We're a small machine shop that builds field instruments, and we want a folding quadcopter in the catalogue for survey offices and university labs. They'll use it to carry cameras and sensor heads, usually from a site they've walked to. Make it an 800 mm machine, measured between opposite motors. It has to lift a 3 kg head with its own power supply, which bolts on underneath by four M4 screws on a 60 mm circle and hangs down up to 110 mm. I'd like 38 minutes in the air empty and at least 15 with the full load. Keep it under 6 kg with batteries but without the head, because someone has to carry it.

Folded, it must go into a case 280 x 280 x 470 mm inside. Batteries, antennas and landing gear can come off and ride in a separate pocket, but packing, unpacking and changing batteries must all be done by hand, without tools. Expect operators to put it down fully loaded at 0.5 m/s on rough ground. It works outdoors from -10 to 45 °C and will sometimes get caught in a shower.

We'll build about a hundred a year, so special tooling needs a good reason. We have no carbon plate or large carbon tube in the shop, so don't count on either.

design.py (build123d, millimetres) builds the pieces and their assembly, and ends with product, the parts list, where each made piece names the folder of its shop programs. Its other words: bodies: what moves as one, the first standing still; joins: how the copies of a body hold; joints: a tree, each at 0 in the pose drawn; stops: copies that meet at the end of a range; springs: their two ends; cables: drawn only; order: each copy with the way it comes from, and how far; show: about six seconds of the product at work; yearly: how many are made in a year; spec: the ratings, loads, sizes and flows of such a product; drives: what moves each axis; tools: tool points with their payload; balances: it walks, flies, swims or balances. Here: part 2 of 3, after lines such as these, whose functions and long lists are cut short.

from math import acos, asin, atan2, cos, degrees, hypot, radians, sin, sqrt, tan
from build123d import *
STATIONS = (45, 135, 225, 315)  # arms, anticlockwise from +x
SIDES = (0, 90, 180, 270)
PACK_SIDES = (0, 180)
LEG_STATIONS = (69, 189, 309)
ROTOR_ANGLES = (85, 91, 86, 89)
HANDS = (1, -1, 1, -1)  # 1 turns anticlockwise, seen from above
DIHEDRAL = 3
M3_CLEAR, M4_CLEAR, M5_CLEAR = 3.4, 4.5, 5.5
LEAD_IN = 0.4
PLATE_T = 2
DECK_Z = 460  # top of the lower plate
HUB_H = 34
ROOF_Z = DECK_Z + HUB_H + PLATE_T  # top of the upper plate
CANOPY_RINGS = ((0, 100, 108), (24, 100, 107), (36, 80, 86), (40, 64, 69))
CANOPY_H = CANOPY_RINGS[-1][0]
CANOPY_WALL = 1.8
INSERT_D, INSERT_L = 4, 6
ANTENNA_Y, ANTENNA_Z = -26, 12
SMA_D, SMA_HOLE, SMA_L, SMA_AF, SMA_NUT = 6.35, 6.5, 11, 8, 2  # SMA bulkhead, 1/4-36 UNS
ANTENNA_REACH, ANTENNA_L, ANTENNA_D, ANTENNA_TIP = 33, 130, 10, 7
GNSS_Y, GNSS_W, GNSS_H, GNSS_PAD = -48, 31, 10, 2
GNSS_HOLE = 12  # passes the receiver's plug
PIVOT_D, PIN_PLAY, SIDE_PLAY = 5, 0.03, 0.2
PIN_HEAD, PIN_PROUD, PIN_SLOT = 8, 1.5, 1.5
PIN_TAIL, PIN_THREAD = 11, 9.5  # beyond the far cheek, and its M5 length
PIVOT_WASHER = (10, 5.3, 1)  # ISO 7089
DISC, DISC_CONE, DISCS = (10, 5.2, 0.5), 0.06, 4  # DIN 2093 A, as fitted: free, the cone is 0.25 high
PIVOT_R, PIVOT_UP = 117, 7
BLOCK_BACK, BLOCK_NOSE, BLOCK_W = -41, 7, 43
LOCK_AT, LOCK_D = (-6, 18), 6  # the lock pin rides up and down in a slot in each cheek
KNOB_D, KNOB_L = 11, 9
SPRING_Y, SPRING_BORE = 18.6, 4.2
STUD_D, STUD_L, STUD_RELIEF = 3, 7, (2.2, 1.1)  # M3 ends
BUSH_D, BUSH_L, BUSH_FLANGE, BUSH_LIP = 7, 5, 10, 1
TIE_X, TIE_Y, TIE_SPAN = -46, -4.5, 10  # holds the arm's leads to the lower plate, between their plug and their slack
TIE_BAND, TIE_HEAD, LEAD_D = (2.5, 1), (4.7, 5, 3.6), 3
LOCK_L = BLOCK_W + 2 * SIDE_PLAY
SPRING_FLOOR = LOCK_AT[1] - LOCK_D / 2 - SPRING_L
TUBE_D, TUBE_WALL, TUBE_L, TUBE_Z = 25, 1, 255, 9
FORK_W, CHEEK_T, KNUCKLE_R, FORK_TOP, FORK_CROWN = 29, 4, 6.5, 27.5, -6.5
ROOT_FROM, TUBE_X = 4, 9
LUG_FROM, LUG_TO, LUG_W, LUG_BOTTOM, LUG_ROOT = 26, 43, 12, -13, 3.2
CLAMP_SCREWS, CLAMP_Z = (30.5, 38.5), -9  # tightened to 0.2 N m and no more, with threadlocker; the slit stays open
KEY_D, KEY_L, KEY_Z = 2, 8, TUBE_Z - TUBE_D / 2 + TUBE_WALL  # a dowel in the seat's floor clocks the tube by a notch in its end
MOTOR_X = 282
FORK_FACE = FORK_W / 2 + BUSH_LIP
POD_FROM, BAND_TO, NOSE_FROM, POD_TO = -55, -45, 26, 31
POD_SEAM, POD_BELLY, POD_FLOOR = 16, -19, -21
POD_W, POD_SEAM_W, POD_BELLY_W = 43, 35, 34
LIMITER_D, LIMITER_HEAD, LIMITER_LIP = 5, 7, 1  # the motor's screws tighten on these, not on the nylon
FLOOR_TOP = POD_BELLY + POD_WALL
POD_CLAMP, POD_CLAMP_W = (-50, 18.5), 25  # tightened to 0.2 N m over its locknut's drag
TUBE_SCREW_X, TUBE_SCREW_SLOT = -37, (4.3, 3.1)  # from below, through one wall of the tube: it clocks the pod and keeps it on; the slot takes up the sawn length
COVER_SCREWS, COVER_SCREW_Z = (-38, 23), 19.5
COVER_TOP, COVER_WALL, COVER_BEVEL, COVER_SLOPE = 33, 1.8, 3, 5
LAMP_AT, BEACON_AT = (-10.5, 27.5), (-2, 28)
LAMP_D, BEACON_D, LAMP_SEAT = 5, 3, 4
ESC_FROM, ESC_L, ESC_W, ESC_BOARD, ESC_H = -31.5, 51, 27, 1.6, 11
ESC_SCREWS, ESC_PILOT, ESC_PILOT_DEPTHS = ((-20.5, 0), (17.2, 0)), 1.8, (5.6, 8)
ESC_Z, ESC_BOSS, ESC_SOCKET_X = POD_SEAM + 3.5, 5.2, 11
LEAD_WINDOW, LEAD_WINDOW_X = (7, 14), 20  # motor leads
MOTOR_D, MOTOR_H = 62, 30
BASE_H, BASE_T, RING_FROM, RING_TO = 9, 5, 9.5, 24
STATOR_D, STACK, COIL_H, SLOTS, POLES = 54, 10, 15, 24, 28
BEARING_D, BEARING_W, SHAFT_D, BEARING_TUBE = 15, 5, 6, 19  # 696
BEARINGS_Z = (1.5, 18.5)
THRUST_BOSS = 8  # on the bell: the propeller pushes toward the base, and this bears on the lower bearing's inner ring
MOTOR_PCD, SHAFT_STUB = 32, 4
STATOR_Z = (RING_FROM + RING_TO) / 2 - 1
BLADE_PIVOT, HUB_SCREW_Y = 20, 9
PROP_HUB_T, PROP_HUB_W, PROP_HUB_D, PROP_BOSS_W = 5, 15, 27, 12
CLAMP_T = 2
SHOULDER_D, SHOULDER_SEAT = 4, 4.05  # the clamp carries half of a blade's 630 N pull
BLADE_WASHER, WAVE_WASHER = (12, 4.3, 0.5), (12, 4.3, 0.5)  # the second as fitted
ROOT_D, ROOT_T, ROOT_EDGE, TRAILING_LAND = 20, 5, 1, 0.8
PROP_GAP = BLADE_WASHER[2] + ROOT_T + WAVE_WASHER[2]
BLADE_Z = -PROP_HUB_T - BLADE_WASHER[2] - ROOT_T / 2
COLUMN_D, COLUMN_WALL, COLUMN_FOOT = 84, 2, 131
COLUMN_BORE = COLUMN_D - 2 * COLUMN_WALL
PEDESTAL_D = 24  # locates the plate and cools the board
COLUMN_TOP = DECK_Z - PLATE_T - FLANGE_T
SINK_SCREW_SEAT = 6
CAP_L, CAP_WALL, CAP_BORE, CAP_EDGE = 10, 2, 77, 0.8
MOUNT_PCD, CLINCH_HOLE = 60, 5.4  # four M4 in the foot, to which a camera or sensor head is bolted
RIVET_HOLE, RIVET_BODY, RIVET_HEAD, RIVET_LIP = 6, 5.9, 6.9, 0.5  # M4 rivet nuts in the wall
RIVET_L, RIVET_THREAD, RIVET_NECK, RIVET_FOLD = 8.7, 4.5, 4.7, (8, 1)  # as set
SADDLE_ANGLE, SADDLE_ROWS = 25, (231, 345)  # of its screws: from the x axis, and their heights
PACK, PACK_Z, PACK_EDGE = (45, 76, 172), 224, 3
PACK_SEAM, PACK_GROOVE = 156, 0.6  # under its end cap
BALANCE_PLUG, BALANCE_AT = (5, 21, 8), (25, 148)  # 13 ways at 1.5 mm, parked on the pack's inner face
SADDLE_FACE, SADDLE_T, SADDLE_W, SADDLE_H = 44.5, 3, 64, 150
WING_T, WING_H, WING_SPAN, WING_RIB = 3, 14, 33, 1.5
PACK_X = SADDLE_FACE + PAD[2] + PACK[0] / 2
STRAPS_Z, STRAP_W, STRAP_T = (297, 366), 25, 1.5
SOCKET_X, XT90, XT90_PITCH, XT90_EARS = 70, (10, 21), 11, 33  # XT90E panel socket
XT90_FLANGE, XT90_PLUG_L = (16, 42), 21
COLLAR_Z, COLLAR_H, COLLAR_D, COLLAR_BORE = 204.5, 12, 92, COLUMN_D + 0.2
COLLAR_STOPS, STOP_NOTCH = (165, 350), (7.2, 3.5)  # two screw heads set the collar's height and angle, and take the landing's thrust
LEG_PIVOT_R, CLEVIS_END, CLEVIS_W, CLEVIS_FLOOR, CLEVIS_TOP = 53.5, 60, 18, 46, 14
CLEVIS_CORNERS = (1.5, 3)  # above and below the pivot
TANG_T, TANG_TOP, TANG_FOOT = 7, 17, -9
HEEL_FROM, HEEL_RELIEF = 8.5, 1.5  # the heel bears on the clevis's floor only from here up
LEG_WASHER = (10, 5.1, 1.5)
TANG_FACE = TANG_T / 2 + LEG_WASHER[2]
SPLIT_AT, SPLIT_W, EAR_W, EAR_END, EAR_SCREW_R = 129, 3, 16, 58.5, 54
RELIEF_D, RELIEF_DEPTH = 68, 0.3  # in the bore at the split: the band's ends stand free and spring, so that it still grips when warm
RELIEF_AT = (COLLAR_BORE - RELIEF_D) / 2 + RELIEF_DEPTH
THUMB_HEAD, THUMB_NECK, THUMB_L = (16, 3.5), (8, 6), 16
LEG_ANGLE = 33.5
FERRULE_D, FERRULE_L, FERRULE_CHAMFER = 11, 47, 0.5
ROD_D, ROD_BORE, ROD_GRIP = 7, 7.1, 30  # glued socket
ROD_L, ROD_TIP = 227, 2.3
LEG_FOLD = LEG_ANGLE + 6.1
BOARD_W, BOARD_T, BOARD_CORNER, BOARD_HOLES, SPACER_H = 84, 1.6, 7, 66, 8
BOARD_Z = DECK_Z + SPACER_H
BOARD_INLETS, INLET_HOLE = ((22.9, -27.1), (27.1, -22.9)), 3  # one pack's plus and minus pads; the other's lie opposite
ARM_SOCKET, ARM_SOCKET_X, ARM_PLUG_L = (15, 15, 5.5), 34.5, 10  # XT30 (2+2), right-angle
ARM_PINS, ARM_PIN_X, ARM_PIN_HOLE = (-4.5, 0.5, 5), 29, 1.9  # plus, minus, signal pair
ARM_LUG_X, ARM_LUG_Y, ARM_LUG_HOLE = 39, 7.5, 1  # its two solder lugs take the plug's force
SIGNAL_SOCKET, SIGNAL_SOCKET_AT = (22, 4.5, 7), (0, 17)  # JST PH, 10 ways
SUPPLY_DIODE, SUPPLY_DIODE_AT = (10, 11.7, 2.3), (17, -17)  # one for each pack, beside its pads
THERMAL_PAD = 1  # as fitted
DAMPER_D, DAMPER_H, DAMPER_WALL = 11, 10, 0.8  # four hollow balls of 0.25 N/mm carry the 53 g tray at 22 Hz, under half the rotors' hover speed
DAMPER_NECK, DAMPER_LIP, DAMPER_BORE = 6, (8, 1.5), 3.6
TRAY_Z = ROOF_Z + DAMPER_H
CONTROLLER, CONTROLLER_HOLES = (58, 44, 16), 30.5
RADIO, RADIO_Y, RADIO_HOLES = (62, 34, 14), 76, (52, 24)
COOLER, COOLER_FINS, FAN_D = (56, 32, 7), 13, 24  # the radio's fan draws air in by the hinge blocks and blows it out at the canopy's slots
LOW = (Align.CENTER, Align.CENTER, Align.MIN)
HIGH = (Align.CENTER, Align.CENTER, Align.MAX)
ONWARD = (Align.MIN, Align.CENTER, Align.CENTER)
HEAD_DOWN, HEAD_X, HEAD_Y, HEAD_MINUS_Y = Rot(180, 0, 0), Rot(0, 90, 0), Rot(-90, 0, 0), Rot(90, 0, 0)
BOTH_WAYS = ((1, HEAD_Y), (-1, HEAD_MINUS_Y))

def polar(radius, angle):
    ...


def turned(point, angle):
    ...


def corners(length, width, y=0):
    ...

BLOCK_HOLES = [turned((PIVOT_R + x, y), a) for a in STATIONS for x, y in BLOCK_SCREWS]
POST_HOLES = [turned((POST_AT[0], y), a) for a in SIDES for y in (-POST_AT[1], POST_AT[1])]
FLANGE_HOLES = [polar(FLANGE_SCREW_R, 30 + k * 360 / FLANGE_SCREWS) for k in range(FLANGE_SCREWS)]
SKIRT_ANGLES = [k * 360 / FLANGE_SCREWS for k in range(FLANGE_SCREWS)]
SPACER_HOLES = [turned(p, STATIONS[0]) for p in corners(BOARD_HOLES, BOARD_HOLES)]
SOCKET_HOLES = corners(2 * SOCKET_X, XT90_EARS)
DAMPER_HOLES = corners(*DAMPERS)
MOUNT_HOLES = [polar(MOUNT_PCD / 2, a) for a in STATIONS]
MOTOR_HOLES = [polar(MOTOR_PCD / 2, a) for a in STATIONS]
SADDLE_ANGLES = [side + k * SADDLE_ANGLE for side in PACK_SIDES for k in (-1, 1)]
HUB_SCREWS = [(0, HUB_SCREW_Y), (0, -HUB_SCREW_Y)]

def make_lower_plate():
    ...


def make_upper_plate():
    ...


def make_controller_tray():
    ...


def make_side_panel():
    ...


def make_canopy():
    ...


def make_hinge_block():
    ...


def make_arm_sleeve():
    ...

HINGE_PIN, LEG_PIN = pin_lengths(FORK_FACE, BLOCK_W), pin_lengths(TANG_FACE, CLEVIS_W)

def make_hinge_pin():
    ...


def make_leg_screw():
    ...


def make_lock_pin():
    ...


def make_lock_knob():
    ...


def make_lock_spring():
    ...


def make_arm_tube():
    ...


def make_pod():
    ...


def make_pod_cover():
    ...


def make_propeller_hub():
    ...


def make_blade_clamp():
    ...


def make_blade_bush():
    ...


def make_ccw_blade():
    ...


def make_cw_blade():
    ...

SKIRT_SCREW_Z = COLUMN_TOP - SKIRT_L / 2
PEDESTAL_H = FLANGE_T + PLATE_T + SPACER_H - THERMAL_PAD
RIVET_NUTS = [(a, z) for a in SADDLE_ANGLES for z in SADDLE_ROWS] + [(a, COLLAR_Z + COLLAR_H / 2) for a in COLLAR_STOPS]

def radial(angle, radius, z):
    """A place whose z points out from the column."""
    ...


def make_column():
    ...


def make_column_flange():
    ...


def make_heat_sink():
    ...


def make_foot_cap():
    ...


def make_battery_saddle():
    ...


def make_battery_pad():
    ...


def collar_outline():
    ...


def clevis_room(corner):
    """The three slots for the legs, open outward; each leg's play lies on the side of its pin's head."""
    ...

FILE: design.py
def make_leg_collar():
    with BuildPart() as collar:
        extrude(collar_outline(), amount=COLLAR_H / 2, both=True)
        with BuildSketch():  # each clevis rises above the band, to give the heel a long lever
            with PolarLocations(0, len(LEG_STATIONS), LEG_STATIONS[0]):
                Rectangle(CLEVIS_END, CLEVIS_W, align=(Align.MIN, Align.CENTER))
            add(collar_outline(), mode=Mode.INTERSECT)
        extrude(amount=CLEVIS_TOP)
        Hole(COLLAR_BORE / 2)
        with Locations(polar(RELIEF_AT, SPLIT_AT)):
            Hole(RELIEF_D / 2)
        with Locations((0, 0, CLEVIS_TOP)):
            Cone(COLLAR_BORE / 2, COLLAR_BORE / 2 + CAP_EDGE, CAP_EDGE, align=HIGH, mode=Mode.SUBTRACT)
        for corner, reach in zip(CLEVIS_CORNERS, (CLEVIS_TOP, -COLLAR_H)):
            extrude(clevis_room(corner), amount=reach, mode=Mode.SUBTRACT)
        with Locations(Rot(0, 0, SPLIT_AT)):
            Box(COLLAR_D, SPLIT_W, COLLAR_H, align=ONWARD, mode=Mode.SUBTRACT)
        with Locations(*[Rot(0, 0, a) * Pos(0, 0, COLLAR_H / 2) for a in COLLAR_STOPS]):
            Box(COLLAR_D, STOP_NOTCH[0], 2 * STOP_NOTCH[1], align=ONWARD, mode=Mode.SUBTRACT)
        with Locations(*[Rot(0, 0, a) * Pos(LEG_PIVOT_R, CLEVIS_W / 2, 0) * HEAD_Y for a in LEG_STATIONS]):
            CounterBoreHole(PIVOT_D / 2, PIN_HEAD / 2, CLEVIS_W / 2, CLEVIS_W)
        with Locations(Rot(0, 0, SPLIT_AT) * Pos(EAR_SCREW_R, -EAR_W / 2, 0) * HEAD_MINUS_Y):
            CounterBoreHole(2, M4_CLEAR / 2, EAR_W / 2, EAR_W)
    return collar.part


HEEL_X = CLEVIS_FLOOR - LEG_PIVOT_R
HEEL = [turned(p, -LEG_ANGLE) for p in ((HEEL_X + HEEL_RELIEF, -2), (HEEL_X, HEEL_FROM), (HEEL_X, CLEVIS_TOP), (0, CLEVIS_TOP))]  # plumb when the leg is spread


def make_leg_ferrule():
    with BuildPart() as ferrule:
        with Locations((0, 0, TANG_TOP)):
            Cylinder(FERRULE_D / 2, TANG_TOP + FERRULE_L, align=HIGH)
        chamfer(ferrule.edges().group_by(Axis.Z)[0], FERRULE_CHAMFER)
        with Locations(Pos(0, 0, -FERRULE_L) * HEAD_DOWN):
            Hole(ROD_BORE / 2, ROD_GRIP)
        with Locations(*[(0, k * (TANG_T + FERRULE_D) / 2, TANG_FOOT) for k in (-1, 1)]):
            Box(2 * FERRULE_D, FERRULE_D, FERRULE_L, align=LOW, mode=Mode.SUBTRACT)
        with BuildSketch(Plane.XZ):
            Polygon(*HEEL, (HEEL[-1][0], FERRULE_L), (HEEL[0][0], FERRULE_L), align=None)
            Circle(PIVOT_D / 2)
        extrude(amount=FERRULE_D, both=True, mode=Mode.SUBTRACT)
    return ferrule.part


def make_power_board():
    with BuildPart() as board:
        with BuildSketch() as outline:
            Rectangle(BOARD_W, BOARD_W)
            fillet(outline.vertices(), BOARD_CORNER)
            with Locations(*corners(BOARD_HOLES, BOARD_HOLES)):
                Circle(1.6, mode=Mode.SUBTRACT)
            with Locations(*[(side * x, side * y) for side in (1, -1) for x, y in BOARD_INLETS]):
                Circle(INLET_HOLE / 2, mode=Mode.SUBTRACT)
            with Locations(*[turned((ARM_PIN_X, y), a) for a in SIDES for y in ARM_PINS[:2]]):
                Circle(ARM_PIN_HOLE / 2, mode=Mode.SUBTRACT)
            with Locations(*[turned((ARM_LUG_X, k * ARM_LUG_Y), a) for a in SIDES for k in (-1, 1)]):
                Circle(ARM_LUG_HOLE / 2, mode=Mode.SUBTRACT)
        extrude(amount=BOARD_T)
    return board.part


# ---------------------------------------------------------------- bought units


def ring(outside, bore, height):
    with BuildPart() as sleeve:
        Cylinder(outside / 2, height, align=LOW)
        Cylinder(bore / 2, height, align=LOW, mode=Mode.SUBTRACT)
    return sleeve.part


def make_motor_base():
    with BuildPart() as base:
        Cylinder(MOTOR_D / 2, BASE_H, align=LOW)
        chamfer(base.edges().group_by(Axis.Z)[0], 1.2)
        with Locations((0, 0, BASE_T)):
            Cylinder(MOTOR_D / 2 - 1.5, BASE_H, align=LOW, mode=Mode.SUBTRACT)
        Cylinder(BEARING_TUBE / 2, BEARINGS_Z[1] + BEARING_W, align=LOW)
        with BuildSketch():
            Circle(BEARING_D / 2)
            with Locations(*MOTOR_HOLES):
                Circle(1.5)
            with PolarLocations(LEAD_WINDOW_X, 4):
                RectangleRounded(12, 17, 4)
        extrude(amount=MOTOR_H, mode=Mode.SUBTRACT)
        with Locations((0, 0, BEARINGS_Z[0] + BEARING_W)):  # shoulder between the bearings
            add(ring(BEARING_D + 1, BEARING_D - 2, BEARINGS_Z[1] - BEARINGS_Z[0] - BEARING_W))
    return base.part


def make_motor_stator():
    with BuildPart() as stator:
        with Locations((0, 0, STATOR_Z)):
            Cylinder(STATOR_D / 2, STACK)
            Cylinder(STATOR_D / 2 - 1.5, COIL_H)
            Cylinder(STATOR_D / 2 - 11, COIL_H, mode=Mode.SUBTRACT)
            Cylinder(STATOR_D / 2 - 10, STACK)
            Cylinder(BEARING_TUBE / 2, STACK, mode=Mode.SUBTRACT)
            with PolarLocations(STATOR_D / 2 - 4.5, SLOTS, 180 / SLOTS):
                Box(11, 1, COIL_H, mode=Mode.SUBTRACT)
    return stator.part


def make_motor_magnet_ring():
    with BuildPart() as rotor:
        with Locations((0, 0, RING_FROM)):
            add(ring(MOTOR_D, MOTOR_D - 3, RING_TO - RING_FROM))
        with Locations((0, 0, STATOR_Z)), PolarLocations(STATOR_D / 2 + 0.4, POLES):
            Box(2.5, 5, STACK, align=ONWARD)
    return rotor.part


def make_motor_bell():
    with BuildPart() as bell:
        with Locations((0, 0, RING_TO)):
            Cylinder(MOTOR_D / 2, MOTOR_H - 1 - RING_TO, align=LOW)
            chamfer(bell.edges().group_by(Axis.Z)[-1], 1.5)
            Cylinder(PROP_HUB_D / 2, MOTOR_H - RING_TO, align=LOW)
            Cylinder(THRUST_BOSS / 2, RING_TO - BEARINGS_Z[1] - BEARING_W, align=HIGH)
        with BuildSketch():
            Circle(SHAFT_D / 2)
            with Locations(*HUB_SCREWS):
                Circle(1.5)
            with PolarLocations(21, 6):
                RectangleRounded(12, 14, 4)
        extrude(amount=MOTOR_H, mode=Mode.SUBTRACT)
    return bell.part


def make_motor_shaft():
    with BuildPart() as shaft:
        with Locations((0, 0, BEARINGS_Z[0])):
            Cylinder(SHAFT_D / 2, MOTOR_H + SHAFT_STUB - BEARINGS_Z[0], align=LOW)
            Cylinder(SHAFT_D / 2 + 1.2, 1.2, align=HIGH)
        chamfer(shaft.edges().group_by(Axis.Z)[-1], LEAD_IN)
    return shaft.part


def make_motor_bearing():
    return ring(BEARING_D, SHAFT_D + 0.04, BEARING_W)


def make_speed_controller():
    with BuildPart() as controller:
        with Locations((ESC_FROM + ESC_L / 2, 0, 0)):
            Box(ESC_L, ESC_W, ESC_BOARD, align=LOW)
        with Locations((0, 0, ESC_BOARD)):  # transistors under a finned spreader
            Box(28, ESC_W - 3, ESC_H - 5, align=LOW)
        with Locations((0, 0, ESC_H - 3.4)), GridLocations(0, 4.4, 1, 6):
            Box(28, 1.2, 3.4, align=LOW)
        with Locations(*[Pos(ESC_FROM + 9, y, ESC_BOARD + 3.3) * HEAD_X for y in (-7.5, 7.5)]):  # capacitors
            Cylinder(3.5, 15)
        with Locations((ESC_SOCKET_X, 0, 0)):  # MR30 socket for the motor
            Box(5, 12, 7, align=HIGH)
        with Locations(*ESC_SCREWS):
            Cylinder(1.2, 2 * ESC_BOARD, mode=Mode.SUBTRACT)
    return controller.part


def lamp(d, height):
    with BuildPart() as led:
        Cylinder(d / 2, height, align=LOW)
        fillet(led.edges().group_by(Axis.Z)[-1], d / 2 - 0.15)
        Cylinder(d / 2 + 0.4, 1, align=LOW)
        Box(3, 0.5, 4, align=HIGH)
    return led.part


def make_lamp():
    return lamp(LAMP_D, 8.6)


def make_beacon():
    return lamp(BEACON_D, 5.2)


def make_battery():
    with BuildPart() as pack:
        Box(*PACK, align=LOW)
        fillet(pack.edges(), PACK_EDGE)
        with BuildSketch(Plane.XY.offset(PACK_SEAM)):
            Rectangle(*PACK[:2])
            RectangleRounded(PACK[0] - 2 * PACK_GROOVE, PACK[1] - 2 * PACK_GROOVE, PACK_EDGE - PACK_GROOVE, mode=Mode.SUBTRACT)
        extrude(amount=2 * PACK_GROOVE, mode=Mode.SUBTRACT)
        with Locations((-PACK[0] / 2, *BALANCE_AT)):
            Box(*BALANCE_PLUG, align=(Align.MAX, Align.CENTER, Align.MIN))
    return pack.part


def make_strap():
    with BuildPart() as strap:
        with BuildSketch() as loop:
            with GridLocations(2 * PACK_X, 0, 2, 1):
                RectangleRounded(PACK[0], PACK[1], PACK_EDGE)
            x, y = PACK_X + PACK[0] / 2 - PACK_EDGE, PACK[1] / 2 - PACK_EDGE
            lean = degrees(asin((COLUMN_D / 2 - PACK_EDGE) / hypot(x, y)) - atan2(y, x))
            knee, hip = Vector(x, y) + Vector(polar(PACK_EDGE, 90 - lean)), Vector(polar(COLUMN_D / 2, 90 - lean))
            Polygon(*[(i * p.X, j * p.Y) for i, j in ((1, 1), (-1, 1), (-1, -1), (1, -1)) for p in (knee, hip)[:: i * j]], align=None)
            Circle(COLUMN_D / 2)
        with BuildSketch():
            add(offset(loop.sketch, STRAP_T, mode=Mode.PRIVATE))
            add(loop.sketch, mode=Mode.SUBTRACT)
        extrude(strap.pending_faces[-1], amount=STRAP_W / 2, both=True)
    return strap.part


def make_battery_socket():
    with BuildPart() as socket:
        with BuildSketch():
            RectangleRounded(*XT90_FLANGE, 4)
        extrude(amount=4)
        with Locations((0, 0, -PLATE_T - 2)):
            Box(*XT90, PLATE_T + 2, align=LOW)
            Box(XT90[0] - 2, XT90[1] - 2, 6, align=LOW, mode=Mode.SUBTRACT)
        with GridLocations(0, XT90_EARS, 1, 2):
            Cylinder(1.5, 4, align=LOW, mode=Mode.SUBTRACT)
        with Locations((0, 0, 4)), GridLocations(0, XT90_PITCH, 1, 2):  # solder cups
            Cylinder(2.8, 4, align=LOW)
    return socket.part


def make_battery_plug():
    with BuildPart() as plug:
        Box(*XT90, XT90_PLUG_L, align=HIGH)
        chamfer(plug.edges().filter_by(Axis.Z).group_by(Axis.Y)[0], 2)  # keyed side
        Box(XT90[0] - 2, XT90[1] - 2, 6, align=LOW)
    return plug.part


def make_arm_socket():
    with BuildPart() as socket:
        Box(*ARM_SOCKET, align=LOW)
        with Locations((ARM_SOCKET[0] / 2, 0, ARM_SOCKET[2] / 2)):
            Box(12, ARM_SOCKET[1] - 2, ARM_SOCKET[2] - 2, mode=Mode.SUBTRACT)
    return socket.part


def make_arm_plug():
    with BuildPart() as plug:
        Box(ARM_PLUG_L, *ARM_SOCKET[1:], align=ONWARD)
        chamfer(plug.edges().filter_by(Axis.X).group_by(Axis.Y)[0], 1)  # keyed side
        Box(12, ARM_SOCKET[1] - 2, ARM_SOCKET[2] - 2)
    return plug.part


def make_supply_diode():
    with BuildPart() as diode:
        Box(*SUPPLY_DIODE, align=LOW)
    return diode.part


def make_signal_socket():
    with BuildPart() as socket:
        Box(*SIGNAL_SOCKET, align=LOW)
        with Locations((0, 0, SIGNAL_SOCKET[2])):
            Box(SIGNAL_SOCKET[0] - 2, SIGNAL_SOCKET[1] - 1.6, 2, mode=Mode.SUBTRACT)
    return socket.part


def cased_unit(size, holes, ports):
    """A boxed module with tapped feet and a socket mouth at each port (x, y, width)."""
    with BuildPart() as case:
        with BuildSketch():
            RectangleRounded(*size[:2], 3)
        extrude(amount=size[2])
        chamfer(case.edges().group_by(Axis.Z)[-1], 1)
        with Locations(*holes):
            Cylinder(1.5, 5, align=LOW, mode=Mode.SUBTRACT)
        for x, y, width in ports:
            with Locations((x, y, size[2] / 2)):
                Box(*((3, width) if abs(x) == size[0] / 2 else (width, 3)), 4.5, mode=Mode.SUBTRACT)
    return case.part


CONTROLLER_PORTS = ((CONTROLLER[0] / 2, 0, 20), (-CONTROLLER[0] / 2, 0, 10), (0, -CONTROLLER[1] / 2, 12))  # power board, radio, receiver
RADIO_PORTS = ((-RADIO[0] / 2, -8, 10), (-RADIO[0] / 2, 4, 5), (RADIO[0] / 2, 4, 5))  # data, two antennas


def make_flight_controller():
    return cased_unit(CONTROLLER, corners(CONTROLLER_HOLES, CONTROLLER_HOLES), CONTROLLER_PORTS)


def make_radio():
    with BuildPart() as radio:
        add(cased_unit(RADIO, corners(*RADIO_HOLES), RADIO_PORTS))
        with Locations((0, 0, RADIO[2])):  # a fan sunk in shrouded fins, which open to the rear
            Box(*COOLER, align=LOW)
            with Locations((0, 1, 0)), GridLocations(COOLER[0] / (COOLER_FINS + 1), 0, COOLER_FINS, 1):
                Box(2.8, COOLER[1], COOLER[2] - 1, align=LOW, mode=Mode.SUBTRACT)
            Cylinder(FAN_D / 2, COOLER[2], align=LOW, mode=Mode.SUBTRACT)
            Cylinder(FAN_D / 4, COOLER[2] - 1, align=LOW)
    return radio.part


def make_satellite_receiver():
    with BuildPart() as receiver:
        with BuildSketch():
            RectangleRounded(GNSS_W, GNSS_W, 2)
        extrude(amount=GNSS_H)
        fillet(receiver.edges().group_by(Axis.Z)[-1], 1.2)
    return receiver.part


def make_receiver_pad():
    with BuildPart() as pad:
        with BuildSketch():
            RectangleRounded(GNSS_W, GNSS_W, 2)
            Circle(GNSS_HOLE / 2, mode=Mode.SUBTRACT)
        extrude(amount=GNSS_PAD)
    return pad.part


def make_antenna_socket():
    with BuildPart() as socket:
        with BuildSketch():
            RegularPolygon(SMA_AF / 2, 6, major_radius=False)
        extrude(amount=-SMA_NUT)
        Cylinder(SMA_D / 2, SMA_L, align=LOW)
        Cylinder(2, 7, align=HIGH)  # crimp sleeve
    return socket.part


def make_antenna_nut():
    return nut(SMA_D, SMA_AF, SMA_NUT)


def make_antenna():
    with BuildPart() as antenna:
        with Locations(Pos(ANTENNA_REACH / 2, 0, 0) * HEAD_X):
            Cylinder(ANTENNA_D / 2 - 0.5, ANTENNA_REACH)
        with Locations(HEAD_X):  # coupling nut
            Cylinder(ANTENNA_D / 2, 12, align=LOW)
            Cylinder(SMA_D / 2, SMA_L - CANOPY_WALL - SMA_NUT + 1, align=LOW, mode=Mode.SUBTRACT)
        with Locations((ANTENNA_REACH, 0, -8)):
            Cylinder(ANTENNA_D / 2, 30, align=LOW)
        with Locations((ANTENNA_REACH, 0, 22)):
            Cone(ANTENNA_D / 2 - 0.7, ANTENNA_TIP / 2, ANTENNA_L - 22, align=LOW)
        fillet(antenna.edges().group_by(Axis.Z)[-1], 2.5)
    return antenna.part


def make_damper():
    with BuildPart() as damper:
        with BuildSketch(Plane.XZ):
            shoulder, top = DAMPER_LIP[0] / 2, DAMPER_H / 2
            with BuildLine():
                Polyline((shoulder, top), (DAMPER_NECK / 2, top), (DAMPER_NECK / 2, top + PLATE_T), (shoulder, top + PLATE_T), (DAMPER_NECK / 2 - 0.4, top + PLATE_T + DAMPER_LIP[1]), (DAMPER_BORE / 2, top + PLATE_T + DAMPER_LIP[1]), (DAMPER_BORE / 2, top - DAMPER_WALL), (shoulder - DAMPER_WALL / 2, top - DAMPER_WALL))
                mirror(about=Plane.XZ)
                for inset in (0, DAMPER_WALL):
                    ThreePointArc((shoulder - inset / 2, top - inset), (DAMPER_D / 2 - inset, 0), (shoulder - inset / 2, inset - top))
            make_face()
        revolve(axis=Axis.Z)
    return damper.part


def make_leg_rod():
    with BuildPart() as rod:
        Cylinder(ROD_D / 2, ROD_L, align=HIGH)
        chamfer(rod.edges().group_by(Axis.Z)[-1], LEAD_IN)
        fillet(rod.edges().group_by(Axis.Z)[0], ROD_TIP)
    return rod.part


def make_hinge_bush():
    with BuildPart() as bush:
        Cylinder(BUSH_D / 2, BUSH_L - BUSH_LIP, align=HIGH)
        chamfer(bush.edges().group_by(Axis.Z)[0], 0.3)
        Cylinder(BUSH_FLANGE / 2, BUSH_LIP, align=LOW)
        Cylinder(PIVOT_D / 2, 3 * BUSH_L, mode=Mode.SUBTRACT)
    return bush.part


def make_disc_spring():
    outside, bore, thick = DISC
    with BuildPart() as disc:
        with BuildSketch(Plane.XZ):
            Polygon((outside / 2, 0), (outside / 2, thick), (bore / 2, thick + DISC_CONE), (bore / 2, DISC_CONE), align=None)
        revolve(axis=Axis.Z)
    return disc.part


def make_lead_tie():
    with BuildPart() as tie:
        with BuildSketch(Plane.YZ):
            with Locations((0, (LEAD_D - PLATE_T) / 2)):
                RectangleRounded(TIE_SPAN + TIE_BAND[1], PLATE_T + LEAD_D + 2 * TIE_BAND[1], 1.5)
                RectangleRounded(TIE_SPAN - TIE_BAND[1], PLATE_T + LEAD_D, 0.5, mode=Mode.SUBTRACT)
        extrude(amount=TIE_BAND[0] / 2, both=True)
        with Locations((0, 0, -PLATE_T)):
            Box(*TIE_HEAD, align=HIGH)
    return tie.part


def make_motor_limiter():
    with BuildPart() as limiter:
        Cylinder(LIMITER_D / 2, FLOOR_TOP - POD_FLOOR, align=HIGH)
        chamfer(limiter.edges().group_by(Axis.Z)[0], 0.2)
        Cylinder(LIMITER_HEAD / 2, LIMITER_LIP, align=LOW)
        Hole(M3_CLEAR / 2)
    return limiter.part


def make_rivet_nut():
    with BuildPart() as rivet:
        Cylinder(RIVET_HEAD / 2, RIVET_LIP, align=LOW)
        Cylinder(RIVET_BODY / 2, RIVET_L, align=HIGH)
        chamfer(rivet.edges().group_by(Axis.Z)[0], LEAD_IN)
        with Locations((0, 0, sqrt((COLUMN_BORE / 2) ** 2 - (RIVET_FOLD[0] / 2) ** 2) - COLUMN_D / 2)):  # the neck, folded behind the wall
            Cylinder(RIVET_FOLD[0] / 2, RIVET_FOLD[1], align=HIGH)
        with Locations((0, 0, RIVET_LIP)):
            CounterBoreHole(2, RIVET_NECK / 2, RIVET_LIP + RIVET_L - RIVET_THREAD)
    return rivet.part


def make_mount_nut():
    with BuildPart() as clinch:
        Cylinder(3.95, 2, align=LOW)
        Cylinder(CLINCH_HOLE / 2, 0.9, align=HIGH)
        Hole(2)
    return clinch.part


def make_collar_screw():
    with BuildPart() as bolt:
        with Locations((0, 0, THUMB_NECK[1])):
            Cylinder(THUMB_HEAD[0] / 2, THUMB_HEAD[1], align=LOW)
            chamfer(bolt.edges().filter_by(GeomType.CIRCLE), LEAD_IN)
            with PolarLocations(THUMB_HEAD[0] / 2, 46):  # knurl
                Box(0.6, 0.6, THUMB_HEAD[1], rotation=(0, 0, 45), align=LOW, mode=Mode.SUBTRACT)
        Cylinder(THUMB_NECK[0] / 2, THUMB_NECK[1], align=LOW)
        Cylinder(2, THUMB_L, align=HIGH)
        chamfer(bolt.edges().group_by(Axis.Z)[0], LEAD_IN)
    return bolt.part


def make_canopy_insert():
    with BuildPart() as insert:
        Cylinder(INSERT_D / 2, INSERT_L, align=HIGH)
        Hole(1.5)
    return insert.part


def make_sleeve_pin():
    with BuildPart() as pin:
        Cylinder(KEY_D / 2, KEY_L, align=LOW)
        chamfer(pin.edges().filter_by(GeomType.CIRCLE), 0.2)
    return pin.part


HEADS = {"cap": {3: (5.5, 3, 2.5), 4: (7, 4, 3), 5: (8.5, 5, 4)}, "button": {3: (5.7, 1.65, 2), 4: (7.6, 2.2, 2.5)}}  # across, high, key


def screw(kind, d, length):
    across, high, key = HEADS[kind][d]
    with BuildPart() as bolt:
        if kind == "cap":
            Cylinder(across / 2, high, align=LOW)
            chamfer(bolt.edges().group_by(Axis.Z)[-1], 0.08 * d)
        else:
            with BuildSketch(Plane.XZ):
                with BuildLine():
                    Polyline((0.6 * key, high), (0, high), (0, 0), (across / 2, 0), (across / 2, 0.15 * high))
                    RadiusArc((0.6 * key, high), (across / 2, 0.15 * high), 0.6 * across)
                make_face()
            revolve(axis=Axis.Z)
        Cylinder(d / 2, length, align=HIGH)
        chamfer(bolt.edges().group_by(Axis.Z)[0], 0.12 * d)
        with BuildSketch(Plane.XY.offset(high)):
            RegularPolygon(key / 2, 6, major_radius=False)
        extrude(amount=-0.55 * high, mode=Mode.SUBTRACT)
    return bolt.part


def tapping_screw(d, length):
    with BuildPart() as bolt:
        Cylinder(0.95 * d, 0.83 * d, align=LOW)
        fillet(bolt.edges().group_by(Axis.Z)[-1], 0.35 * d)
        Cylinder(d / 2, length, align=HIGH)
        chamfer(bolt.edges().group_by(Axis.Z)[0], 0.8 * d, 0.4 * d, reference=bolt.faces().filter_by(GeomType.CYLINDER).sort_by(Axis.Z)[0])
        with Locations((0, 0, 0.83 * d)), PolarLocations(0, 2, angular_range=180):
            Box(d, 0.22 * d, 0.8 * d, mode=Mode.SUBTRACT)
    return bolt.part


def make_blade_screw():
    with BuildPart() as bolt:
        Cylinder(SHOULDER_D / 2, PROP_GAP + CLAMP_T, align=LOW)
        Cylinder(1.5, PROP_HUB_T, align=HIGH)
        with Locations((0, 0, PROP_GAP + CLAMP_T)):
            Cylinder(3.5, 3, align=LOW)
        chamfer(bolt.edges().group_by(Axis.Z)[0] + bolt.edges().group_by(Axis.Z)[-1], 0.3)
        with BuildSketch(bolt.faces().sort_by(Axis.Z)[-1]):
            RegularPolygon(1, 6, major_radius=False)
        extrude(amount=-1.5, mode=Mode.SUBTRACT)
    return bolt.part


def nut(d, flats, height, collar=0):
    with BuildPart() as hexagon:
        with BuildSketch():
            RegularPolygon(flats / 2, 6, major_radius=False)
        extrude(amount=height)
        if collar:
            Cylinder(0.46 * flats, height + collar, align=LOW)
        Cylinder(d / 2, height + collar, align=LOW, mode=Mode.SUBTRACT)
    return hexagon.part


# ---------------------------------------------------------------- places

HINGES = [Rot(0, 0, a) * Pos(PIVOT_R, 0, DECK_Z + PIVOT_UP) for a in STATIONS]
LOCKS = [hinge * Pos(LOCK_AT[0], 0, LOCK_AT[1]) * HEAD_Y for hinge in HINGES]  # z along the pin
ARMS = [hinge * Rot(0, -DIHEDRAL, 0) for hinge in HINGES]
PODS = [arm * Pos(MOTOR_X, 0, TUBE_Z) for arm in ARMS]
MOTORS = [pod * Pos(0, 0, POD_FLOOR) * HEAD_DOWN for pod in PODS]
ROTORS = [pod * Pos(0, 0, POD_FLOOR - MOTOR_H) * Rot(0, 0, a) for pod, a in zip(PODS, ROTOR_ANGLES)]
BELLS = [rotor * Pos(0, 0, MOTOR_H) * HEAD_DOWN for rotor in ROTORS]
BLADES = [rotor * Rot(0, 0, a) * Pos(BLADE_PIVOT, 0, BLADE_Z) for rotor in ROTORS for a in (0, 180)]
CLEVISES = [Rot(0, 0, a) * Pos(LEG_PIVOT_R, 0, COLLAR_Z) for a in LEG_STATIONS]
LEGS = [clevis * Rot(0, -LEG_ANGLE, 0) for clevis in CLEVISES]
EAR = Rot(0, 0, SPLIT_AT) * Pos(EAR_SCREW_R, -EAR_W / 2, COLLAR_Z) * HEAD_MINUS_Y
PIVOT_SEATS = [at * Pos(0, -width / 2, 0) * HEAD_MINUS_Y for places, width in ((HINGES, BLOCK_W), (CLEVISES, CLEVIS_W)) for at in places]  # the far cheeks' faces
PIVOT_NUTS = [seat * Pos(0, 0, PIVOT_WASHER[2] + DISCS * DISC[2] + DISC_CONE) for seat in PIVOT_SEATS]
SPRING_SEATS = [hinge * Pos(LOCK_AT[0], k * SPRING_Y, SPRING_FLOOR) for hinge in HINGES for k in (1, -1)]
BOARD = Pos(0, 0, BOARD_Z) * Rot(0, 0, STATIONS[0])
ARM_SOCKETS = [Rot(0, 0, a) * Pos(ARM_SOCKET_X, 0, BOARD_Z + BOARD_T) for a in STATIONS]
ARM_PLUGS = [socket * Pos(ARM_SOCKET[0] / 2, 0, ARM_SOCKET[2] / 2) for socket in ARM_SOCKETS]
SIGNALS = BOARD * Pos(*SIGNAL_SOCKET_AT, BOARD_T)
SUPPLY_DIODES = [BOARD * Rot(0, 0, a) * Pos(*SUPPLY_DIODE_AT, BOARD_T) for a in PACK_SIDES]
PACK_SOCKETS = [Rot(0, 0, a) * Pos(SOCKET_X, 0, DECK_Z) for a in PACK_SIDES]
ANTENNA_WALLS = [Pos(0, ANTENNA_Y, ROOF_Z + ANTENNA_Z) * Rot(0, 0, a) * Pos(CANOPY_RINGS[0][1], 0, 0) for a in PACK_SIDES]
AUTOPILOT = Pos(0, 0, TRAY_Z + PLATE_T)
LINK = Pos(0, RADIO_Y, ROOF_Z)
RECEIVER = Pos(0, GNSS_Y, ROOF_Z + CANOPY_H + GNSS_PAD)
LAMPS = [pod * Pos(POD_TO - 1 - LAMP_SEAT, *LAMP_AT) * HEAD_X for pod in PODS]
BEACONS = [pod * Pos(POD_TO - 1 - COVER_WALL, *BEACON_AT) * HEAD_X for pod in PODS]
UNDER_Z = DECK_Z - PLATE_T

if __name__ == "__main__":
    block, sleeve, hinge_pin, lock_pin, knob, spring = make_hinge_block(), make_arm_sleeve(), make_hinge_pin(), make_lock_pin(), make_lock_knob(), make_lock_spring()
    tube, pod, cover, esc, red_lamp, beacon = make_arm_tube(), make_pod(), make_pod_cover(), make_speed_controller(), make_lamp(), make_beacon()
    base, stator, magnets, bell, shaft, bearing = make_motor_base(), make_motor_stator(), make_motor_magnet_ring(), make_motor_bell(), make_motor_shaft(), make_motor_bearing()
    prop_hub, clamp, ccw_blade, cw_blade, blade_screw = make_propeller_hub(), make_blade_clamp(), make_ccw_blade(), make_cw_blade(), make_blade_screw()
    panel, saddle, pad, battery, strap = make_side_panel(), make_battery_saddle(), make_battery_pad(), make_battery(), make_strap()
    ferrule, rod, leg_screw, bush, disc, damper = make_leg_ferrule(), make_leg_rod(), make_leg_screw(), make_hinge_bush(), make_disc_spring(), make_damper()
    pack_socket, pack_plug, arm_socket, arm_plug, supply_diode = make_battery_socket(), make_battery_plug(), make_arm_socket(), make_arm_plug(), make_supply_diode()
    sma, sma_nut, antenna = make_antenna_socket(), make_antenna_nut(), make_antenna()
    m3x5, m3x8, m3x10, m4x10, m4x12 = screw("button", 3, 5), screw("button", 3, 8), screw("button", 3, 10), screw("cap", 4, 10), screw("button", 4, 12)
    m3x12, m3x18, m3x30, m3x45 = [screw("cap", 3, length) for length in (12, 18, 30, 45)]
    tapping, small_tapping = tapping_screw(2.9, 9.5), tapping_screw(2.2, 6.5)
    m3_nut, m5_nut, insert, spacer = nut(3, 5.5, 2.4, 1.6), nut(5, 8, 4.7, 1.5), make_canopy_insert(), ring(6, 3, SPACER_H)
    slip_washer, wave_washer, leg_washer, pivot_washer = ring(*BLADE_WASHER), ring(*WAVE_WASHER), ring(*LEG_WASHER), ring(*PIVOT_WASHER)
    sleeve_pin, tie, limiter, blade_bush, rivet_nut, mount_nut = make_sleeve_pin(), make_lead_tie(), make_motor_limiter(), make_blade_bush(), make_rivet_nut(), make_mount_nut()
    assembly = Compound(children=[
        Pos(0, 0, UNDER_Z) * make_lower_plate(),  # Lower plate-1
        Pos(0, 0, DECK_Z + HUB_H) * make_upper_plate(),  # Upper plate-1
        *[Pos(0, 0, DECK_Z) * Rot(0, 0, a) * panel for a in SIDES],  # Side panel
        Pos(0, 0, ROOF_Z) * make_canopy(),  # Canopy-1
        *[Pos(x, y, ROOF_Z) * HEAD_DOWN * insert for x, y in POST_HOLES],  # Canopy insert
        *[Pos(x, y, UNDER_Z) * HEAD_DOWN * m3x45 for x, y in POST_HOLES],  # Canopy screw
        *[at * block for at in HINGES],  # Hinge block
        *[Pos(x, y, UNDER_Z) * HEAD_DOWN * m3x8 for x, y in BLOCK_HOLES],  # Lower block screw
        *[Pos(x, y, ROOF_Z) * m3x8 for x, y in BLOCK_HOLES],  # Upper block screw
        *[at * Pos(0, FORK_FACE, 0) * HEAD_Y * hinge_pin for at in HINGES],  # Hinge pin
        *[at * pivot_washer for at in PIVOT_SEATS],  # Pivot washer
        *[at * Pos(0, 0, PIVOT_WASHER[2] + k * DISC[2]) * disc for at in PIVOT_SEATS for k in range(DISCS)],  # Disc spring
        *[at * m5_nut for at in PIVOT_NUTS[: len(HINGES)]],  # Hinge nut
        *[at * Pos(TIE_X, TIE_Y, -PIVOT_UP) * tie for at in HINGES],  # Lead tie
        *[at * Pos(0, 0, -LOCK_L / 2) * lock_pin for at in LOCKS],  # Lock pin
        *[at * way * Pos(0, 0, LOCK_L / 2) * knob for at in LOCKS for way in (Pos(), HEAD_DOWN)],  # Lock knob
        *[at * spring for at in SPRING_SEATS],  # Lock spring
        *[at * sleeve for at in ARMS],  # Arm sleeve
        *[at * Pos(0, k * FORK_W / 2, 0) * way * bush for at in ARMS for k, way in BOTH_WAYS],  # Hinge bush
        *[at * Pos(x, LUG_W / 2, CLAMP_Z) * HEAD_Y * m3x12 for at in ARMS for x in CLAMP_SCREWS],  # Sleeve screw
        *[at * Pos(ROOT_FROM, 0, KEY_Z) * HEAD_X * sleeve_pin for at in ARMS],  # Sleeve pin
        *[at * Pos(TUBE_X, 0, TUBE_Z) * tube for at in ARMS],  # Arm tube
        *[at * pod for at in PODS],  # Pod

        *[at * Pos(TUBE_SCREW_X, 0, POD_BELLY) * HEAD_DOWN * insert for at in PODS],  # Pod insert
        *[at * Pos(TUBE_SCREW_X, 0, POD_BELLY) * HEAD_DOWN * m3x8 for at in PODS],  # Tube screw
        *[at * Pos(POD_CLAMP[0], POD_CLAMP_W / 2, POD_CLAMP[1]) * HEAD_Y * m3x30 for at in PODS],  # Pod screw
        *[at * Pos(POD_CLAMP[0], -POD_CLAMP_W / 2, POD_CLAMP[1]) * HEAD_MINUS_Y * m3_nut for at in PODS],  # Pod nut
        *[at * cover for at in PODS],  # Pod cover
        *[at * Pos(COVER_SCREWS[0], k * POD_SEAM_W / 2, COVER_SCREW_Z) * way * tapping for at in PODS for k, way in BOTH_WAYS],  # Inner cover screw
        *[at * Pos(COVER_SCREWS[1], k * POD_SEAM_W / 2, COVER_SCREW_Z) * way * tapping for at in PODS for k, way in BOTH_WAYS],  # Outer cover screw
        *[at * red_lamp for at in LAMPS],  # Lamp
        *[at * beacon for at in BEACONS],  # Beacon
        *[at * Pos(0, 0, ESC_Z) * esc for at in PODS],  # Speed controller
        *[at * Pos(x, y, ESC_Z + ESC_BOARD) * small_tapping for at in PODS for x, y in ESC_SCREWS],  # Speed controller screw
        *[at * base for at in MOTORS],  # Motor base
        *[at * stator for at in MOTORS],  # Motor stator
        *[at * Pos(0, 0, z) * bearing for at in MOTORS for z in BEARINGS_Z],  # Motor bearing
        *[at * magnets for at in BELLS],  # Motor magnet ring
        *[at * bell for at in BELLS],  # Motor bell
        *[at * shaft for at in BELLS],  # Motor shaft
        *[at * Pos(x, y, FLOOR_TOP) * limiter for at in PODS for x, y in MOTOR_HOLES],  # Motor limiter
        *[at * Pos(x, y, FLOOR_TOP + LIMITER_LIP) * m3x10 for at in PODS for x, y in MOTOR_HOLES],  # Motor screw
        *[at * prop_hub for at in ROTORS],  # Propeller hub
        *[at * Pos(0, 0, -PROP_HUB_T - PROP_GAP) * clamp for at in ROTORS],  # Blade clamp
        *[at * Pos(x, y, -PROP_HUB_T - PROP_GAP - CLAMP_T) * HEAD_DOWN * m3x18 for at in ROTORS for x, y in HUB_SCREWS],  # Propeller screw
        *[at * ccw_blade for k, at in enumerate(BLADES) if HANDS[k // 2] > 0],  # CCW blade
        *[at * cw_blade for k, at in enumerate(BLADES) if HANDS[k // 2] < 0],  # CW blade
        *[at * blade_bush for at in BLADES],  # Blade bush
        *[at * Pos(0, 0, ROOT_T / 2) * slip_washer for at in BLADES],  # Blade washer
        *[at * Pos(0, 0, -ROOT_T / 2 - WAVE_WASHER[2]) * wave_washer for at in BLADES],  # Blade wave washer
        *[at * Pos(0, 0, -BLADE_Z - PROP_HUB_T) * HEAD_DOWN * blade_screw for at in BLADES],  # Blade screw
        Pos(0, 0, COLUMN_FOOT) * make_column(),  # Column-1
        Pos(0, 0, COLUMN_FOOT) * make_foot_cap(),  # Foot cap-1
        *[Pos(x, y, COLUMN_FOOT) * mount_nut for x, y in MOUNT_HOLES],  # Mount nut
        *[radial(a, COLUMN_D / 2, z) * rivet_nut for a, z in RIVET_NUTS],  # Rivet nut
        Pos(0, 0, COLUMN_TOP) * make_column_flange(),  # Column flange-1
        *[radial(a, COLUMN_D / 2, SKIRT_SCREW_Z) * m3x8 for a in SKIRT_ANGLES],  # Column screw
        *[Pos(x, y, DECK_Z) * m3x8 for x, y in FLANGE_HOLES],  # Flange screw
        Pos(0, 0, COLUMN_TOP) * make_heat_sink(),  # Heat sink-1
        Pos(0, 0, COLUMN_TOP + PEDESTAL_H - SINK_SCREW_SEAT) * screw("cap", 5, 20),  # Sink screw-1
        Pos(0, 0, BOARD_Z - THERMAL_PAD) * ring(PEDESTAL_D - 1, 10, THERMAL_PAD),  # Thermal pad-1
        *[Rot(0, 0, a) * Pos(0, 0, PACK_Z) * saddle for a in PACK_SIDES],  # Battery saddle
        *[radial(a, COLUMN_D / 2 + WING_T, z) * m4x12 for a in SADDLE_ANGLES for z in SADDLE_ROWS],  # Saddle screw
        *[radial(a, SADDLE_FACE, PACK_Z + SADDLE_H / 2 - 2) * pad for a in PACK_SIDES],  # Battery pad
        *[Rot(0, 0, a) * Pos(PACK_X, 0, PACK_Z) * battery for a in PACK_SIDES],  # Battery
        *[Pos(0, 0, z) * strap for z in STRAPS_Z],  # Strap
        *[at * pack_socket for at in PACK_SOCKETS],  # Battery socket
        *[at * Pos(0, 0, -PLATE_T - 2) * pack_plug for at in PACK_SOCKETS],  # Battery plug
        *[Pos(x, y, UNDER_Z) * HEAD_DOWN * m3x5 for x, y in SOCKET_HOLES],  # Socket screw
        Pos(0, 0, COLLAR_Z) * make_leg_collar(),  # Leg collar-1
        EAR * make_collar_screw(),  # Collar screw-1
        *[radial(a, COLUMN_D / 2 + RIVET_LIP, COLLAR_Z + COLLAR_H / 2) * m4x10 for a in COLLAR_STOPS],  # Stop screw
        *[at * ferrule for at in LEGS],  # Leg ferrule
        *[at * Pos(0, 0, ROD_GRIP - FERRULE_L) * rod for at in LEGS],  # Leg rod
        *[at * Pos(0, k * TANG_T / 2, 0) * way * leg_washer for at in CLEVISES for k, way in BOTH_WAYS],  # Leg washer
        *[at * Pos(0, TANG_FACE, 0) * HEAD_Y * leg_screw for at in CLEVISES],  # Leg screw
        *[at * m5_nut for at in PIVOT_NUTS[len(HINGES) :]],  # Leg nut
        BOARD * make_power_board(),  # Power board-1
        *[Pos(x, y, DECK_Z) * spacer for x, y in SPACER_HOLES],  # Board spacer
        *[Pos(x, y, UNDER_Z) * HEAD_DOWN * m3x5 for x, y in SPACER_HOLES],  # Spacer screw
        *[Pos(x, y, BOARD_Z + BOARD_T) * m3x5 for x, y in SPACER_HOLES],  # Board screw
        *[at * arm_socket for at in ARM_SOCKETS],  # Arm socket
        *[at * arm_plug for at in ARM_PLUGS],  # Arm plug
        SIGNALS * make_signal_socket(),  # Signal socket-1
        *[at * supply_diode for at in SUPPLY_DIODES],  # Supply diode
        *[Pos(x, y, ROOF_Z + DAMPER_H / 2) * damper for x, y in DAMPER_HOLES],  # Damper
        Pos(0, 0, TRAY_Z) * make_controller_tray(),  # Controller tray-1
        AUTOPILOT * make_flight_controller(),  # Flight controller-1
        *[Pos(x, y, TRAY_Z) * HEAD_DOWN * m3x5 for x, y in corners(CONTROLLER_HOLES, CONTROLLER_HOLES)],  # Controller screw
        LINK * make_radio(),  # Radio-1
        *[Pos(x, y, ROOF_Z - PLATE_T) * HEAD_DOWN * m3x5 for x, y in corners(*RADIO_HOLES, RADIO_Y)],  # Radio screw
        RECEIVER * Pos(0, 0, -GNSS_PAD) * make_receiver_pad(),  # Receiver pad-1
        RECEIVER * make_satellite_receiver(),  # Satellite receiver-1
        *[at * Pos(-CANOPY_WALL, 0, 0) * HEAD_X * sma for at in ANTENNA_WALLS],  # Antenna socket
        *[at * HEAD_X * sma_nut for at in ANTENNA_WALLS],  # Antenna nut
        *[at * Pos(SMA_NUT, 0, 0) * antenna for at in ANTENNA_WALLS],  # Antenna
    ])

# ---------------------------------------------------------------- product


def spot(place, x=0, y=0, z=0):
    return [round(v, 3) for v in (place * Pos(x, y, z)).position]


def heading(place, x=0, y=0, z=0):
    return [round(v, 5) for v in ((place * Pos(x, y, z)).position - place.position).normalized()]


def copies(name, count, batch=0):
    """The names of one batch of count copies."""
    return [f"{name}-{batch * count + k + 1}" for k in range(count)]


def made(folder, material, finish, **more):
    return {"folder": folder, "material": material, "finish": finish, **more}


def bought(name, material, finish, grams, **more):
    return {"bought": name, "material": material, "finish": finish, "grams": grams, **more}


def thread(male, d, pitch, start, end):
    return {"male": male, "d": d, "pitch": pitch, "from": list(start), "to": list(end)}


def tapped(holes, z0, z1):
    return [thread(False, 3, 0.5, (x, y, z0), (x, y, z1)) for x, y in holes]


def pin_thread(shank):
    return [thread(True, PIVOT_D, 0.8, (0, 0, PIN_THREAD - shank), (0, 0, -shank))]


CARBON = "phenolic laminate"
BLADE_NYLON = "PA6-GF30"
CARBON_LOOK, BLACK, BLACK_METAL, BRIGHT = "#202124 plastic", "#1b1c20 plastic", "black anodised", "plain aluminium"
MOTOR = "brushless outrunner motor 5410, 170 KV, 52 V 20 A, shaft 6"
XT90_PAIR = "XT90E panel socket and XT90-S anti-spark plug with 5.6 ohm precharge contact, 45 A, 90 A peak"
XT30_PAIR = "XT30 (2+2) right-angle board socket and plug, 15 A, 30 A peak"
BLACK_STEEL, STAINLESS = {"finish": "blackened steel"}, {"finish": "stainless steel"}

PIECES = {
    "Lower plate": made("lower_plate", CARBON, CARBON_LOOK),
    "Upper plate": made("upper_plate", CARBON, CARBON_LOOK),
    "Controller tray": made("controller_tray", CARBON, CARBON_LOOK),
    "Side panel": made("side_panel", "PA12", BLACK),
    "Canopy": made("canopy", "PA12", "#45bdf0 paint"),
    "Hinge block": made("hinge_block", "aluminium 7075-T6", BLACK_METAL),
    "Arm sleeve": made("arm_sleeve", "aluminium 7075-T6", BLACK_METAL),
    "Hinge pin": made("hinge_pin", "stainless steel 420", "stainless steel", threads=pin_thread(HINGE_PIN[1])),
    "Leg screw": made("leg_screw", "stainless steel 420", "stainless steel", threads=pin_thread(LEG_PIN[1])),
    "Lock pin": made("lock_pin", "stainless steel 420", "stainless steel", threads=[thread(True, STUD_D, 0.5, (0, 0, z - k * (STUD_L - STUD_RELIEF[1])), (0, 0, z)) for z, k in ((-STUD_L, -1), (LOCK_L + STUD_L, 1))]),
    "Lock knob": made("lock_knob", "aluminium 6061-T6", "red anodised", threads=[thread(False, STUD_D, 0.5, (0, 0, 0), (0, 0, KNOB_L))]),
    "Lock spring": made("lock_spring", "stainless steel 304", "stainless steel"),
    "Arm tube": made("arm_tube", CARBON, "#262b36 plastic"),
    "Pod": made("pod", "PA12", BLACK),
    "Pod cover": made("pod_cover", "PA12", BLACK),
    "Propeller hub": made("propeller_hub", "aluminium 7075-T6", BRIGHT),
    "Blade clamp": made("blade_clamp", "aluminium 7075-T6", BRIGHT),
    "CCW blade": made("ccw_blade", BLADE_NYLON, "#232a3a plastic"),
    "CW blade": made("cw_blade", BLADE_NYLON, "#232a3a plastic"),
    "Column": made("column", CARBON, CARBON_LOOK),
    "Column flange": made("column_flange", "aluminium 6061-T6", BLACK_METAL),
    "Foot cap": made("foot_cap", "aluminium 6061-T6", BLACK_METAL),
    "Heat sink": made("heat_sink", "aluminium 6063-T6", BRIGHT),
    "Battery saddle": made("battery_saddle", "PA12", BLACK),
    "Battery pad": made("battery_pad", "rubber EPDM", "black rubber"),
    "Leg collar": made("leg_collar", "aluminium 7075-T6", BRIGHT),
    "Leg ferrule": made("leg_ferrule", "aluminium 7075-T6", BRIGHT),
    "Power board": made("power_board", "FR4", "green"),
    "Motor base": bought(MOTOR, "aluminium", BRIGHT, 33, threads=tapped(MOTOR_HOLES, 0, BASE_T)),
    "Motor stator": bought(MOTOR, "copper on silicon steel", "copper", 92),
    "Motor bearing": bought(MOTOR, "bearing steel", "steel", 3.7),
    "Motor magnet ring": bought(MOTOR, "steel and neodymium", "blackened steel", 46),
    "Motor bell": bought(MOTOR, "aluminium", BRIGHT, 22, threads=tapped(HUB_SCREWS, MOTOR_H, RING_TO)),
    "Motor shaft": bought(MOTOR, "stainless steel", "stainless steel", 7),
    "Speed controller": bought("brushless speed controller 52 V 30 A, coated, with lamp outputs", "FR4 and aluminium", BLACK_METAL, 24),
    "Lamp": {"bought": "LED 5", "finish": "#e0201c plastic"},
    "Beacon": {"bought": "LED 3", "finish": "white plastic"},
    "Battery": bought("lithium polymer battery pack 12S 44.4 V 4.5 Ah, 20 C, 90 A, for use in parallel behind a diode, with 80 A fuse, protection and thermistor", "lithium cells", "#b4b8bd plastic", 1010),
    "Strap": bought("hook-and-loop battery strap 25 x 700", "fabric", "#141416 fabric", 14, flexible=True),
    "Battery socket": bought(XT90_PAIR, "PA6 and brass", BLACK, 9, threads=tapped(corners(0, XT90_EARS)[:2], 0, 4)),
    "Battery plug": bought(XT90_PAIR, "PA6 and brass", BLACK, 8),
    "Arm socket": bought(XT30_PAIR, "PA6 and brass", "yellow plastic", 1.5),
    "Arm plug": bought(XT30_PAIR, "PA6 and brass", "yellow plastic", 1.5),
    "Signal socket": bought("JST PH socket, 10 ways, 2 A", "PA6", "white plastic", 0.7),
    "Supply diode": bought("power transistor 100 V 1.5 milliohm, TOLL, driven as an ideal diode", "epoxy and copper", BLACK, 0.8),
    "Flight controller": bought("flight controller 5 V 2.5 W, with gyroscopes, accelerometers and barometer", "ABS and FR4", "dark grey plastic", 38, threads=tapped(corners(CONTROLLER_HOLES, CONTROLLER_HOLES), 0, 5)),
    "Radio": bought("control and telemetry radio 5 V 4.5 W, two antennas, in a finned case with its own fan", "aluminium and FR4", BLACK_METAL, 60, threads=tapped(corners(*RADIO_HOLES), 0, 5)),
    "Satellite receiver": bought("GNSS receiver with compass, 5 V 0.3 W", "ABS and FR4", "#2a2a30 plastic", 16),
    "Receiver pad": bought("double-sided foam mounting pad 31 x 31 x 2", "foam", "white plastic", 0.5),
    "Antenna": bought("elbow antenna 130 mm, SMA plug", "TPE and brass", BLACK, 13, threads=[thread(False, SMA_D, 0.706, (0, 0, 0), (SMA_L - CANOPY_WALL - SMA_NUT + 1, 0, 0))]),
    "Antenna socket": bought("SMA bulkhead socket, 1/4-36", "brass", "brass", 3, threads=[thread(True, SMA_D, 0.706, (0, 0, 0), (0, 0, SMA_L))]),
    "Antenna nut": bought("SMA panel nut, 1/4-36", "brass", "brass", 0.4, threads=[thread(False, SMA_D, 0.706, (0, 0, 0), (0, 0, SMA_NUT))]),
    "Damper": bought("hollow silicone damping ball 11 x 10 for 6 mm holes, 30 Shore A, 0.25 N/mm", "silicone rubber", "black rubber", 0.55),
    "Thermal pad": bought("soft thermal pad 23 across, 1.5 thick", "silicone", "grey rubber", 1.2),
    "Leg rod": bought("pultruded carbon fibre rod 7 x 227", "carbon fibre", CARBON_LOOK, 13.5),
    "Hinge bush": bought("flanged solid bronze bush 5 x 7 x 5, flange 10, run dry", "phosphor bronze", "bronze", 1),
    "Disc spring": bought("disc spring DIN 2093 A, 10 x 5.2 x 0.5, 325 N", "stainless spring steel", "blackened steel", 0.22, flexible=True),
    "Pivot washer": {"bought": "ISO7089 M5", **BLACK_STEEL},
    "Lead tie": bought("cable tie 2.5 x 100, nylon, 80 N", "pa66", BLACK, 0.3, flexible=True),
    "Sleeve pin": {"bought": "ISO2338 2x8", **STAINLESS},
    "Motor limiter": bought("headed compression limiter M3, knurled, 5 x 4, head 7 x 1", "brass", "brass", 0.6),
    "Rivet nut": bought("blind rivet nut M4, reduced head, sheet 0.5-3, stainless", "stainless steel", "stainless steel", 1.1, set=True, threads=[thread(False, 4, 0.7, (0, 0, RIVET_THREAD - RIVET_L), (0, 0, -RIVET_L))]),
    "Mount nut": {"bought": "CLINCH M4"},
    "Blade bush": bought("knurled brass bush for moulding in, 4.1 x 6 x 5", "brass", "brass", 0.64),
    "Blade screw": bought("shoulder screw 4 x 8, M3 x 5, 12.9", "alloy steel 12.9", "blackened steel", 1.9, threads=[thread(True, 3, 0.5, (0, 0, 0), (0, 0, -PROP_HUB_T))]),
    "Blade washer": bought("nylon shim washer M4, 4.3 x 12 x 0.5", "nylon", "white plastic", 0.06),
    "Blade wave washer": bought("light wave spring washer M4, one wave, 4.3 x 12 x 0.25, 1.1 high, 32 N at 0.5", "stainless spring steel", "stainless steel", 0.19, flexible=True),
    "Board spacer": bought("aluminium round spacer M3 x 8, threaded, outside 6", "aluminium", BRIGHT, 0.48, threads=tapped([(0, 0)], 0, SPACER_H)),
    **{f"{name} insert": {"bought": "INSERT M3x6"} for name in ("Canopy", "Pod")},
    "Canopy screw": {"bought": "ISO4762 M3x45", **BLACK_STEEL},
    **{f"{name} screw": {"bought": "ISO7380 M3x8", **BLACK_STEEL} for name in ("Lower block", "Upper block", "Column", "Flange", "Tube")},
    **{f"{name} screw": {"bought": "ISO7380 M3x5", **BLACK_STEEL} for name in ("Socket", "Spacer", "Board", "Controller", "Radio")},
    "Motor screw": {"bought": "ISO7380 M3x10", **BLACK_STEEL},
    "Sleeve screw": {"bought": "ISO4762 M3x12", **BLACK_STEEL},
    "Propeller screw": {"bought": "ISO4762 M3x18", **BLACK_STEEL},
    "Pod screw": {"bought": "ISO4762 M3x30", **STAINLESS},
    "Collar screw": bought("knurled thumb screw M4 x 16, with collar, head 16 x 9.5, nylon locking patch", "stainless steel 303", "stainless steel", 9, threads=[thread(True, 4, 0.7, (0, 0, 0), (0, 0, -THUMB_L))]),
    "Stop screw": {"bought": "ISO4762 M4x10", **STAINLESS},
    "Sink screw": {"bought": "ISO4762 M5x20", **STAINLESS},
    "Inner cover screw": {"bought": "TAPPING 2.9x9.5", **BLACK_STEEL},
    "Outer cover screw": {"bought": "TAPPING 2.9x9.5", **STAINLESS},
    "Saddle screw": {"bought": "ISO7380 M4x12", **STAINLESS},
    "Speed controller screw": {"bought": "TAPPING 2.2x6.5"},
    "Pod nut": {"bought": "ISO10511 M3", **STAINLESS},
    "Hinge nut": {"bought": "ISO7040 M5", **BLACK_STEEL},
    "Leg nut": {"bought": "ISO7040 M5", "finish": "zinc steel"},
    "Leg washer": bought("bronze thrust washer 5.1 x 10 x 1.5, run dry", "phosphor bronze", "bronze", 0.77),
}

UP, DOWN = [0, 0, 1], [0, 0, -1]
ORIGIN = Pos()
BLADE_NAMES = [f"{'CCW' if HANDS[k // 2] > 0 else 'CW'} blade-{k // 4 * 2 + k % 2 + 1}" for k in range(len(BLADES))]
bodies, joints, stops, joins, springs, drives, cables = {"frame": []}, [], [], [], [], [], []


def put(names, way, travel):
    return {"put": [names] if isinstance(names, str) else names, "from": way, "travel": travel}


def cable(d, colour, *points):
    """Each point: the body, a place on it, the spot and the heading there."""
    cables.append({"d": d, "finish": f"{colour} rubber", "through": [[body, spot(place, *at), heading(place, *way)] for body, place, at, way in points]})


def spring_stack(k):
    """The steps that put washer and disc springs on one friction pivot."""
    return [put(name, heading(PIVOT_SEATS[k], z=1), 15) for name in (f"Pivot washer-{k + 1}", *copies("Disc spring", DISCS, k))]


# Legs swing in under the column, out of the folding arms' way; 9 N at a foot moves its leg.
# For its case the aircraft leaves packs and antennas, the collar slides off with its legs after a turn of the thumb screw, and the blades point up.
# It is then 407 high to the canopy's top and 419 over the receiver
leg_steps = []
for k, (clevis, leg) in enumerate(zip(CLEVISES, LEGS)):
    n = k + 1
    bodies[f"leg {n}"] = [f"Leg ferrule-{n}", f"Leg rod-{n}"]
    joints.append({"name": f"leg fold {n}", "type": "hinge", "on": "frame", "moves": f"leg {n}", "at": spot(clevis), "axis": heading(clevis, y=1), "range": [0, LEG_FOLD], "lifted": True, "holds_by": [f"Leg washer-{2 * n}", f"Leg ferrule-{n}"]})
    stops += [{"joint": f"leg fold {n}", "at": 0, "between": [f"Leg ferrule-{n}", "Leg collar-1"]}, {"joint": f"leg fold {n}", "at": LEG_FOLD, "between": [f"Leg rod-{n}", "Foot cap-1"]}]
    joins.append([f"Leg rod-{n}", f"Leg ferrule-{n}", "glue"])
    leg_steps += [
        {"group": f"leg {n}", "steps": [{"put": [f"Leg ferrule-{n}"]}, put(f"Leg rod-{n}", heading(leg, z=-1), 35), *[put(name, heading(clevis, y=j), 10) for name, j in zip(copies("Leg washer", 2, k), (1, -1))]]},
        put(f"@leg {n}", heading(clevis, x=1), 30),
        put(f"Leg screw-{n}", heading(clevis, y=1), 32),
        *spring_stack(len(HINGES) + k),
        put(f"Leg nut-{n}", heading(clevis, y=-1), 12),
    ]

# A raised arm latches by itself. Both knobs are drawn down, with 10 N, to fold it; the pivot's friction holds it wherever it is left.
arm_steps, propeller_steps, stowed = [], [], {}
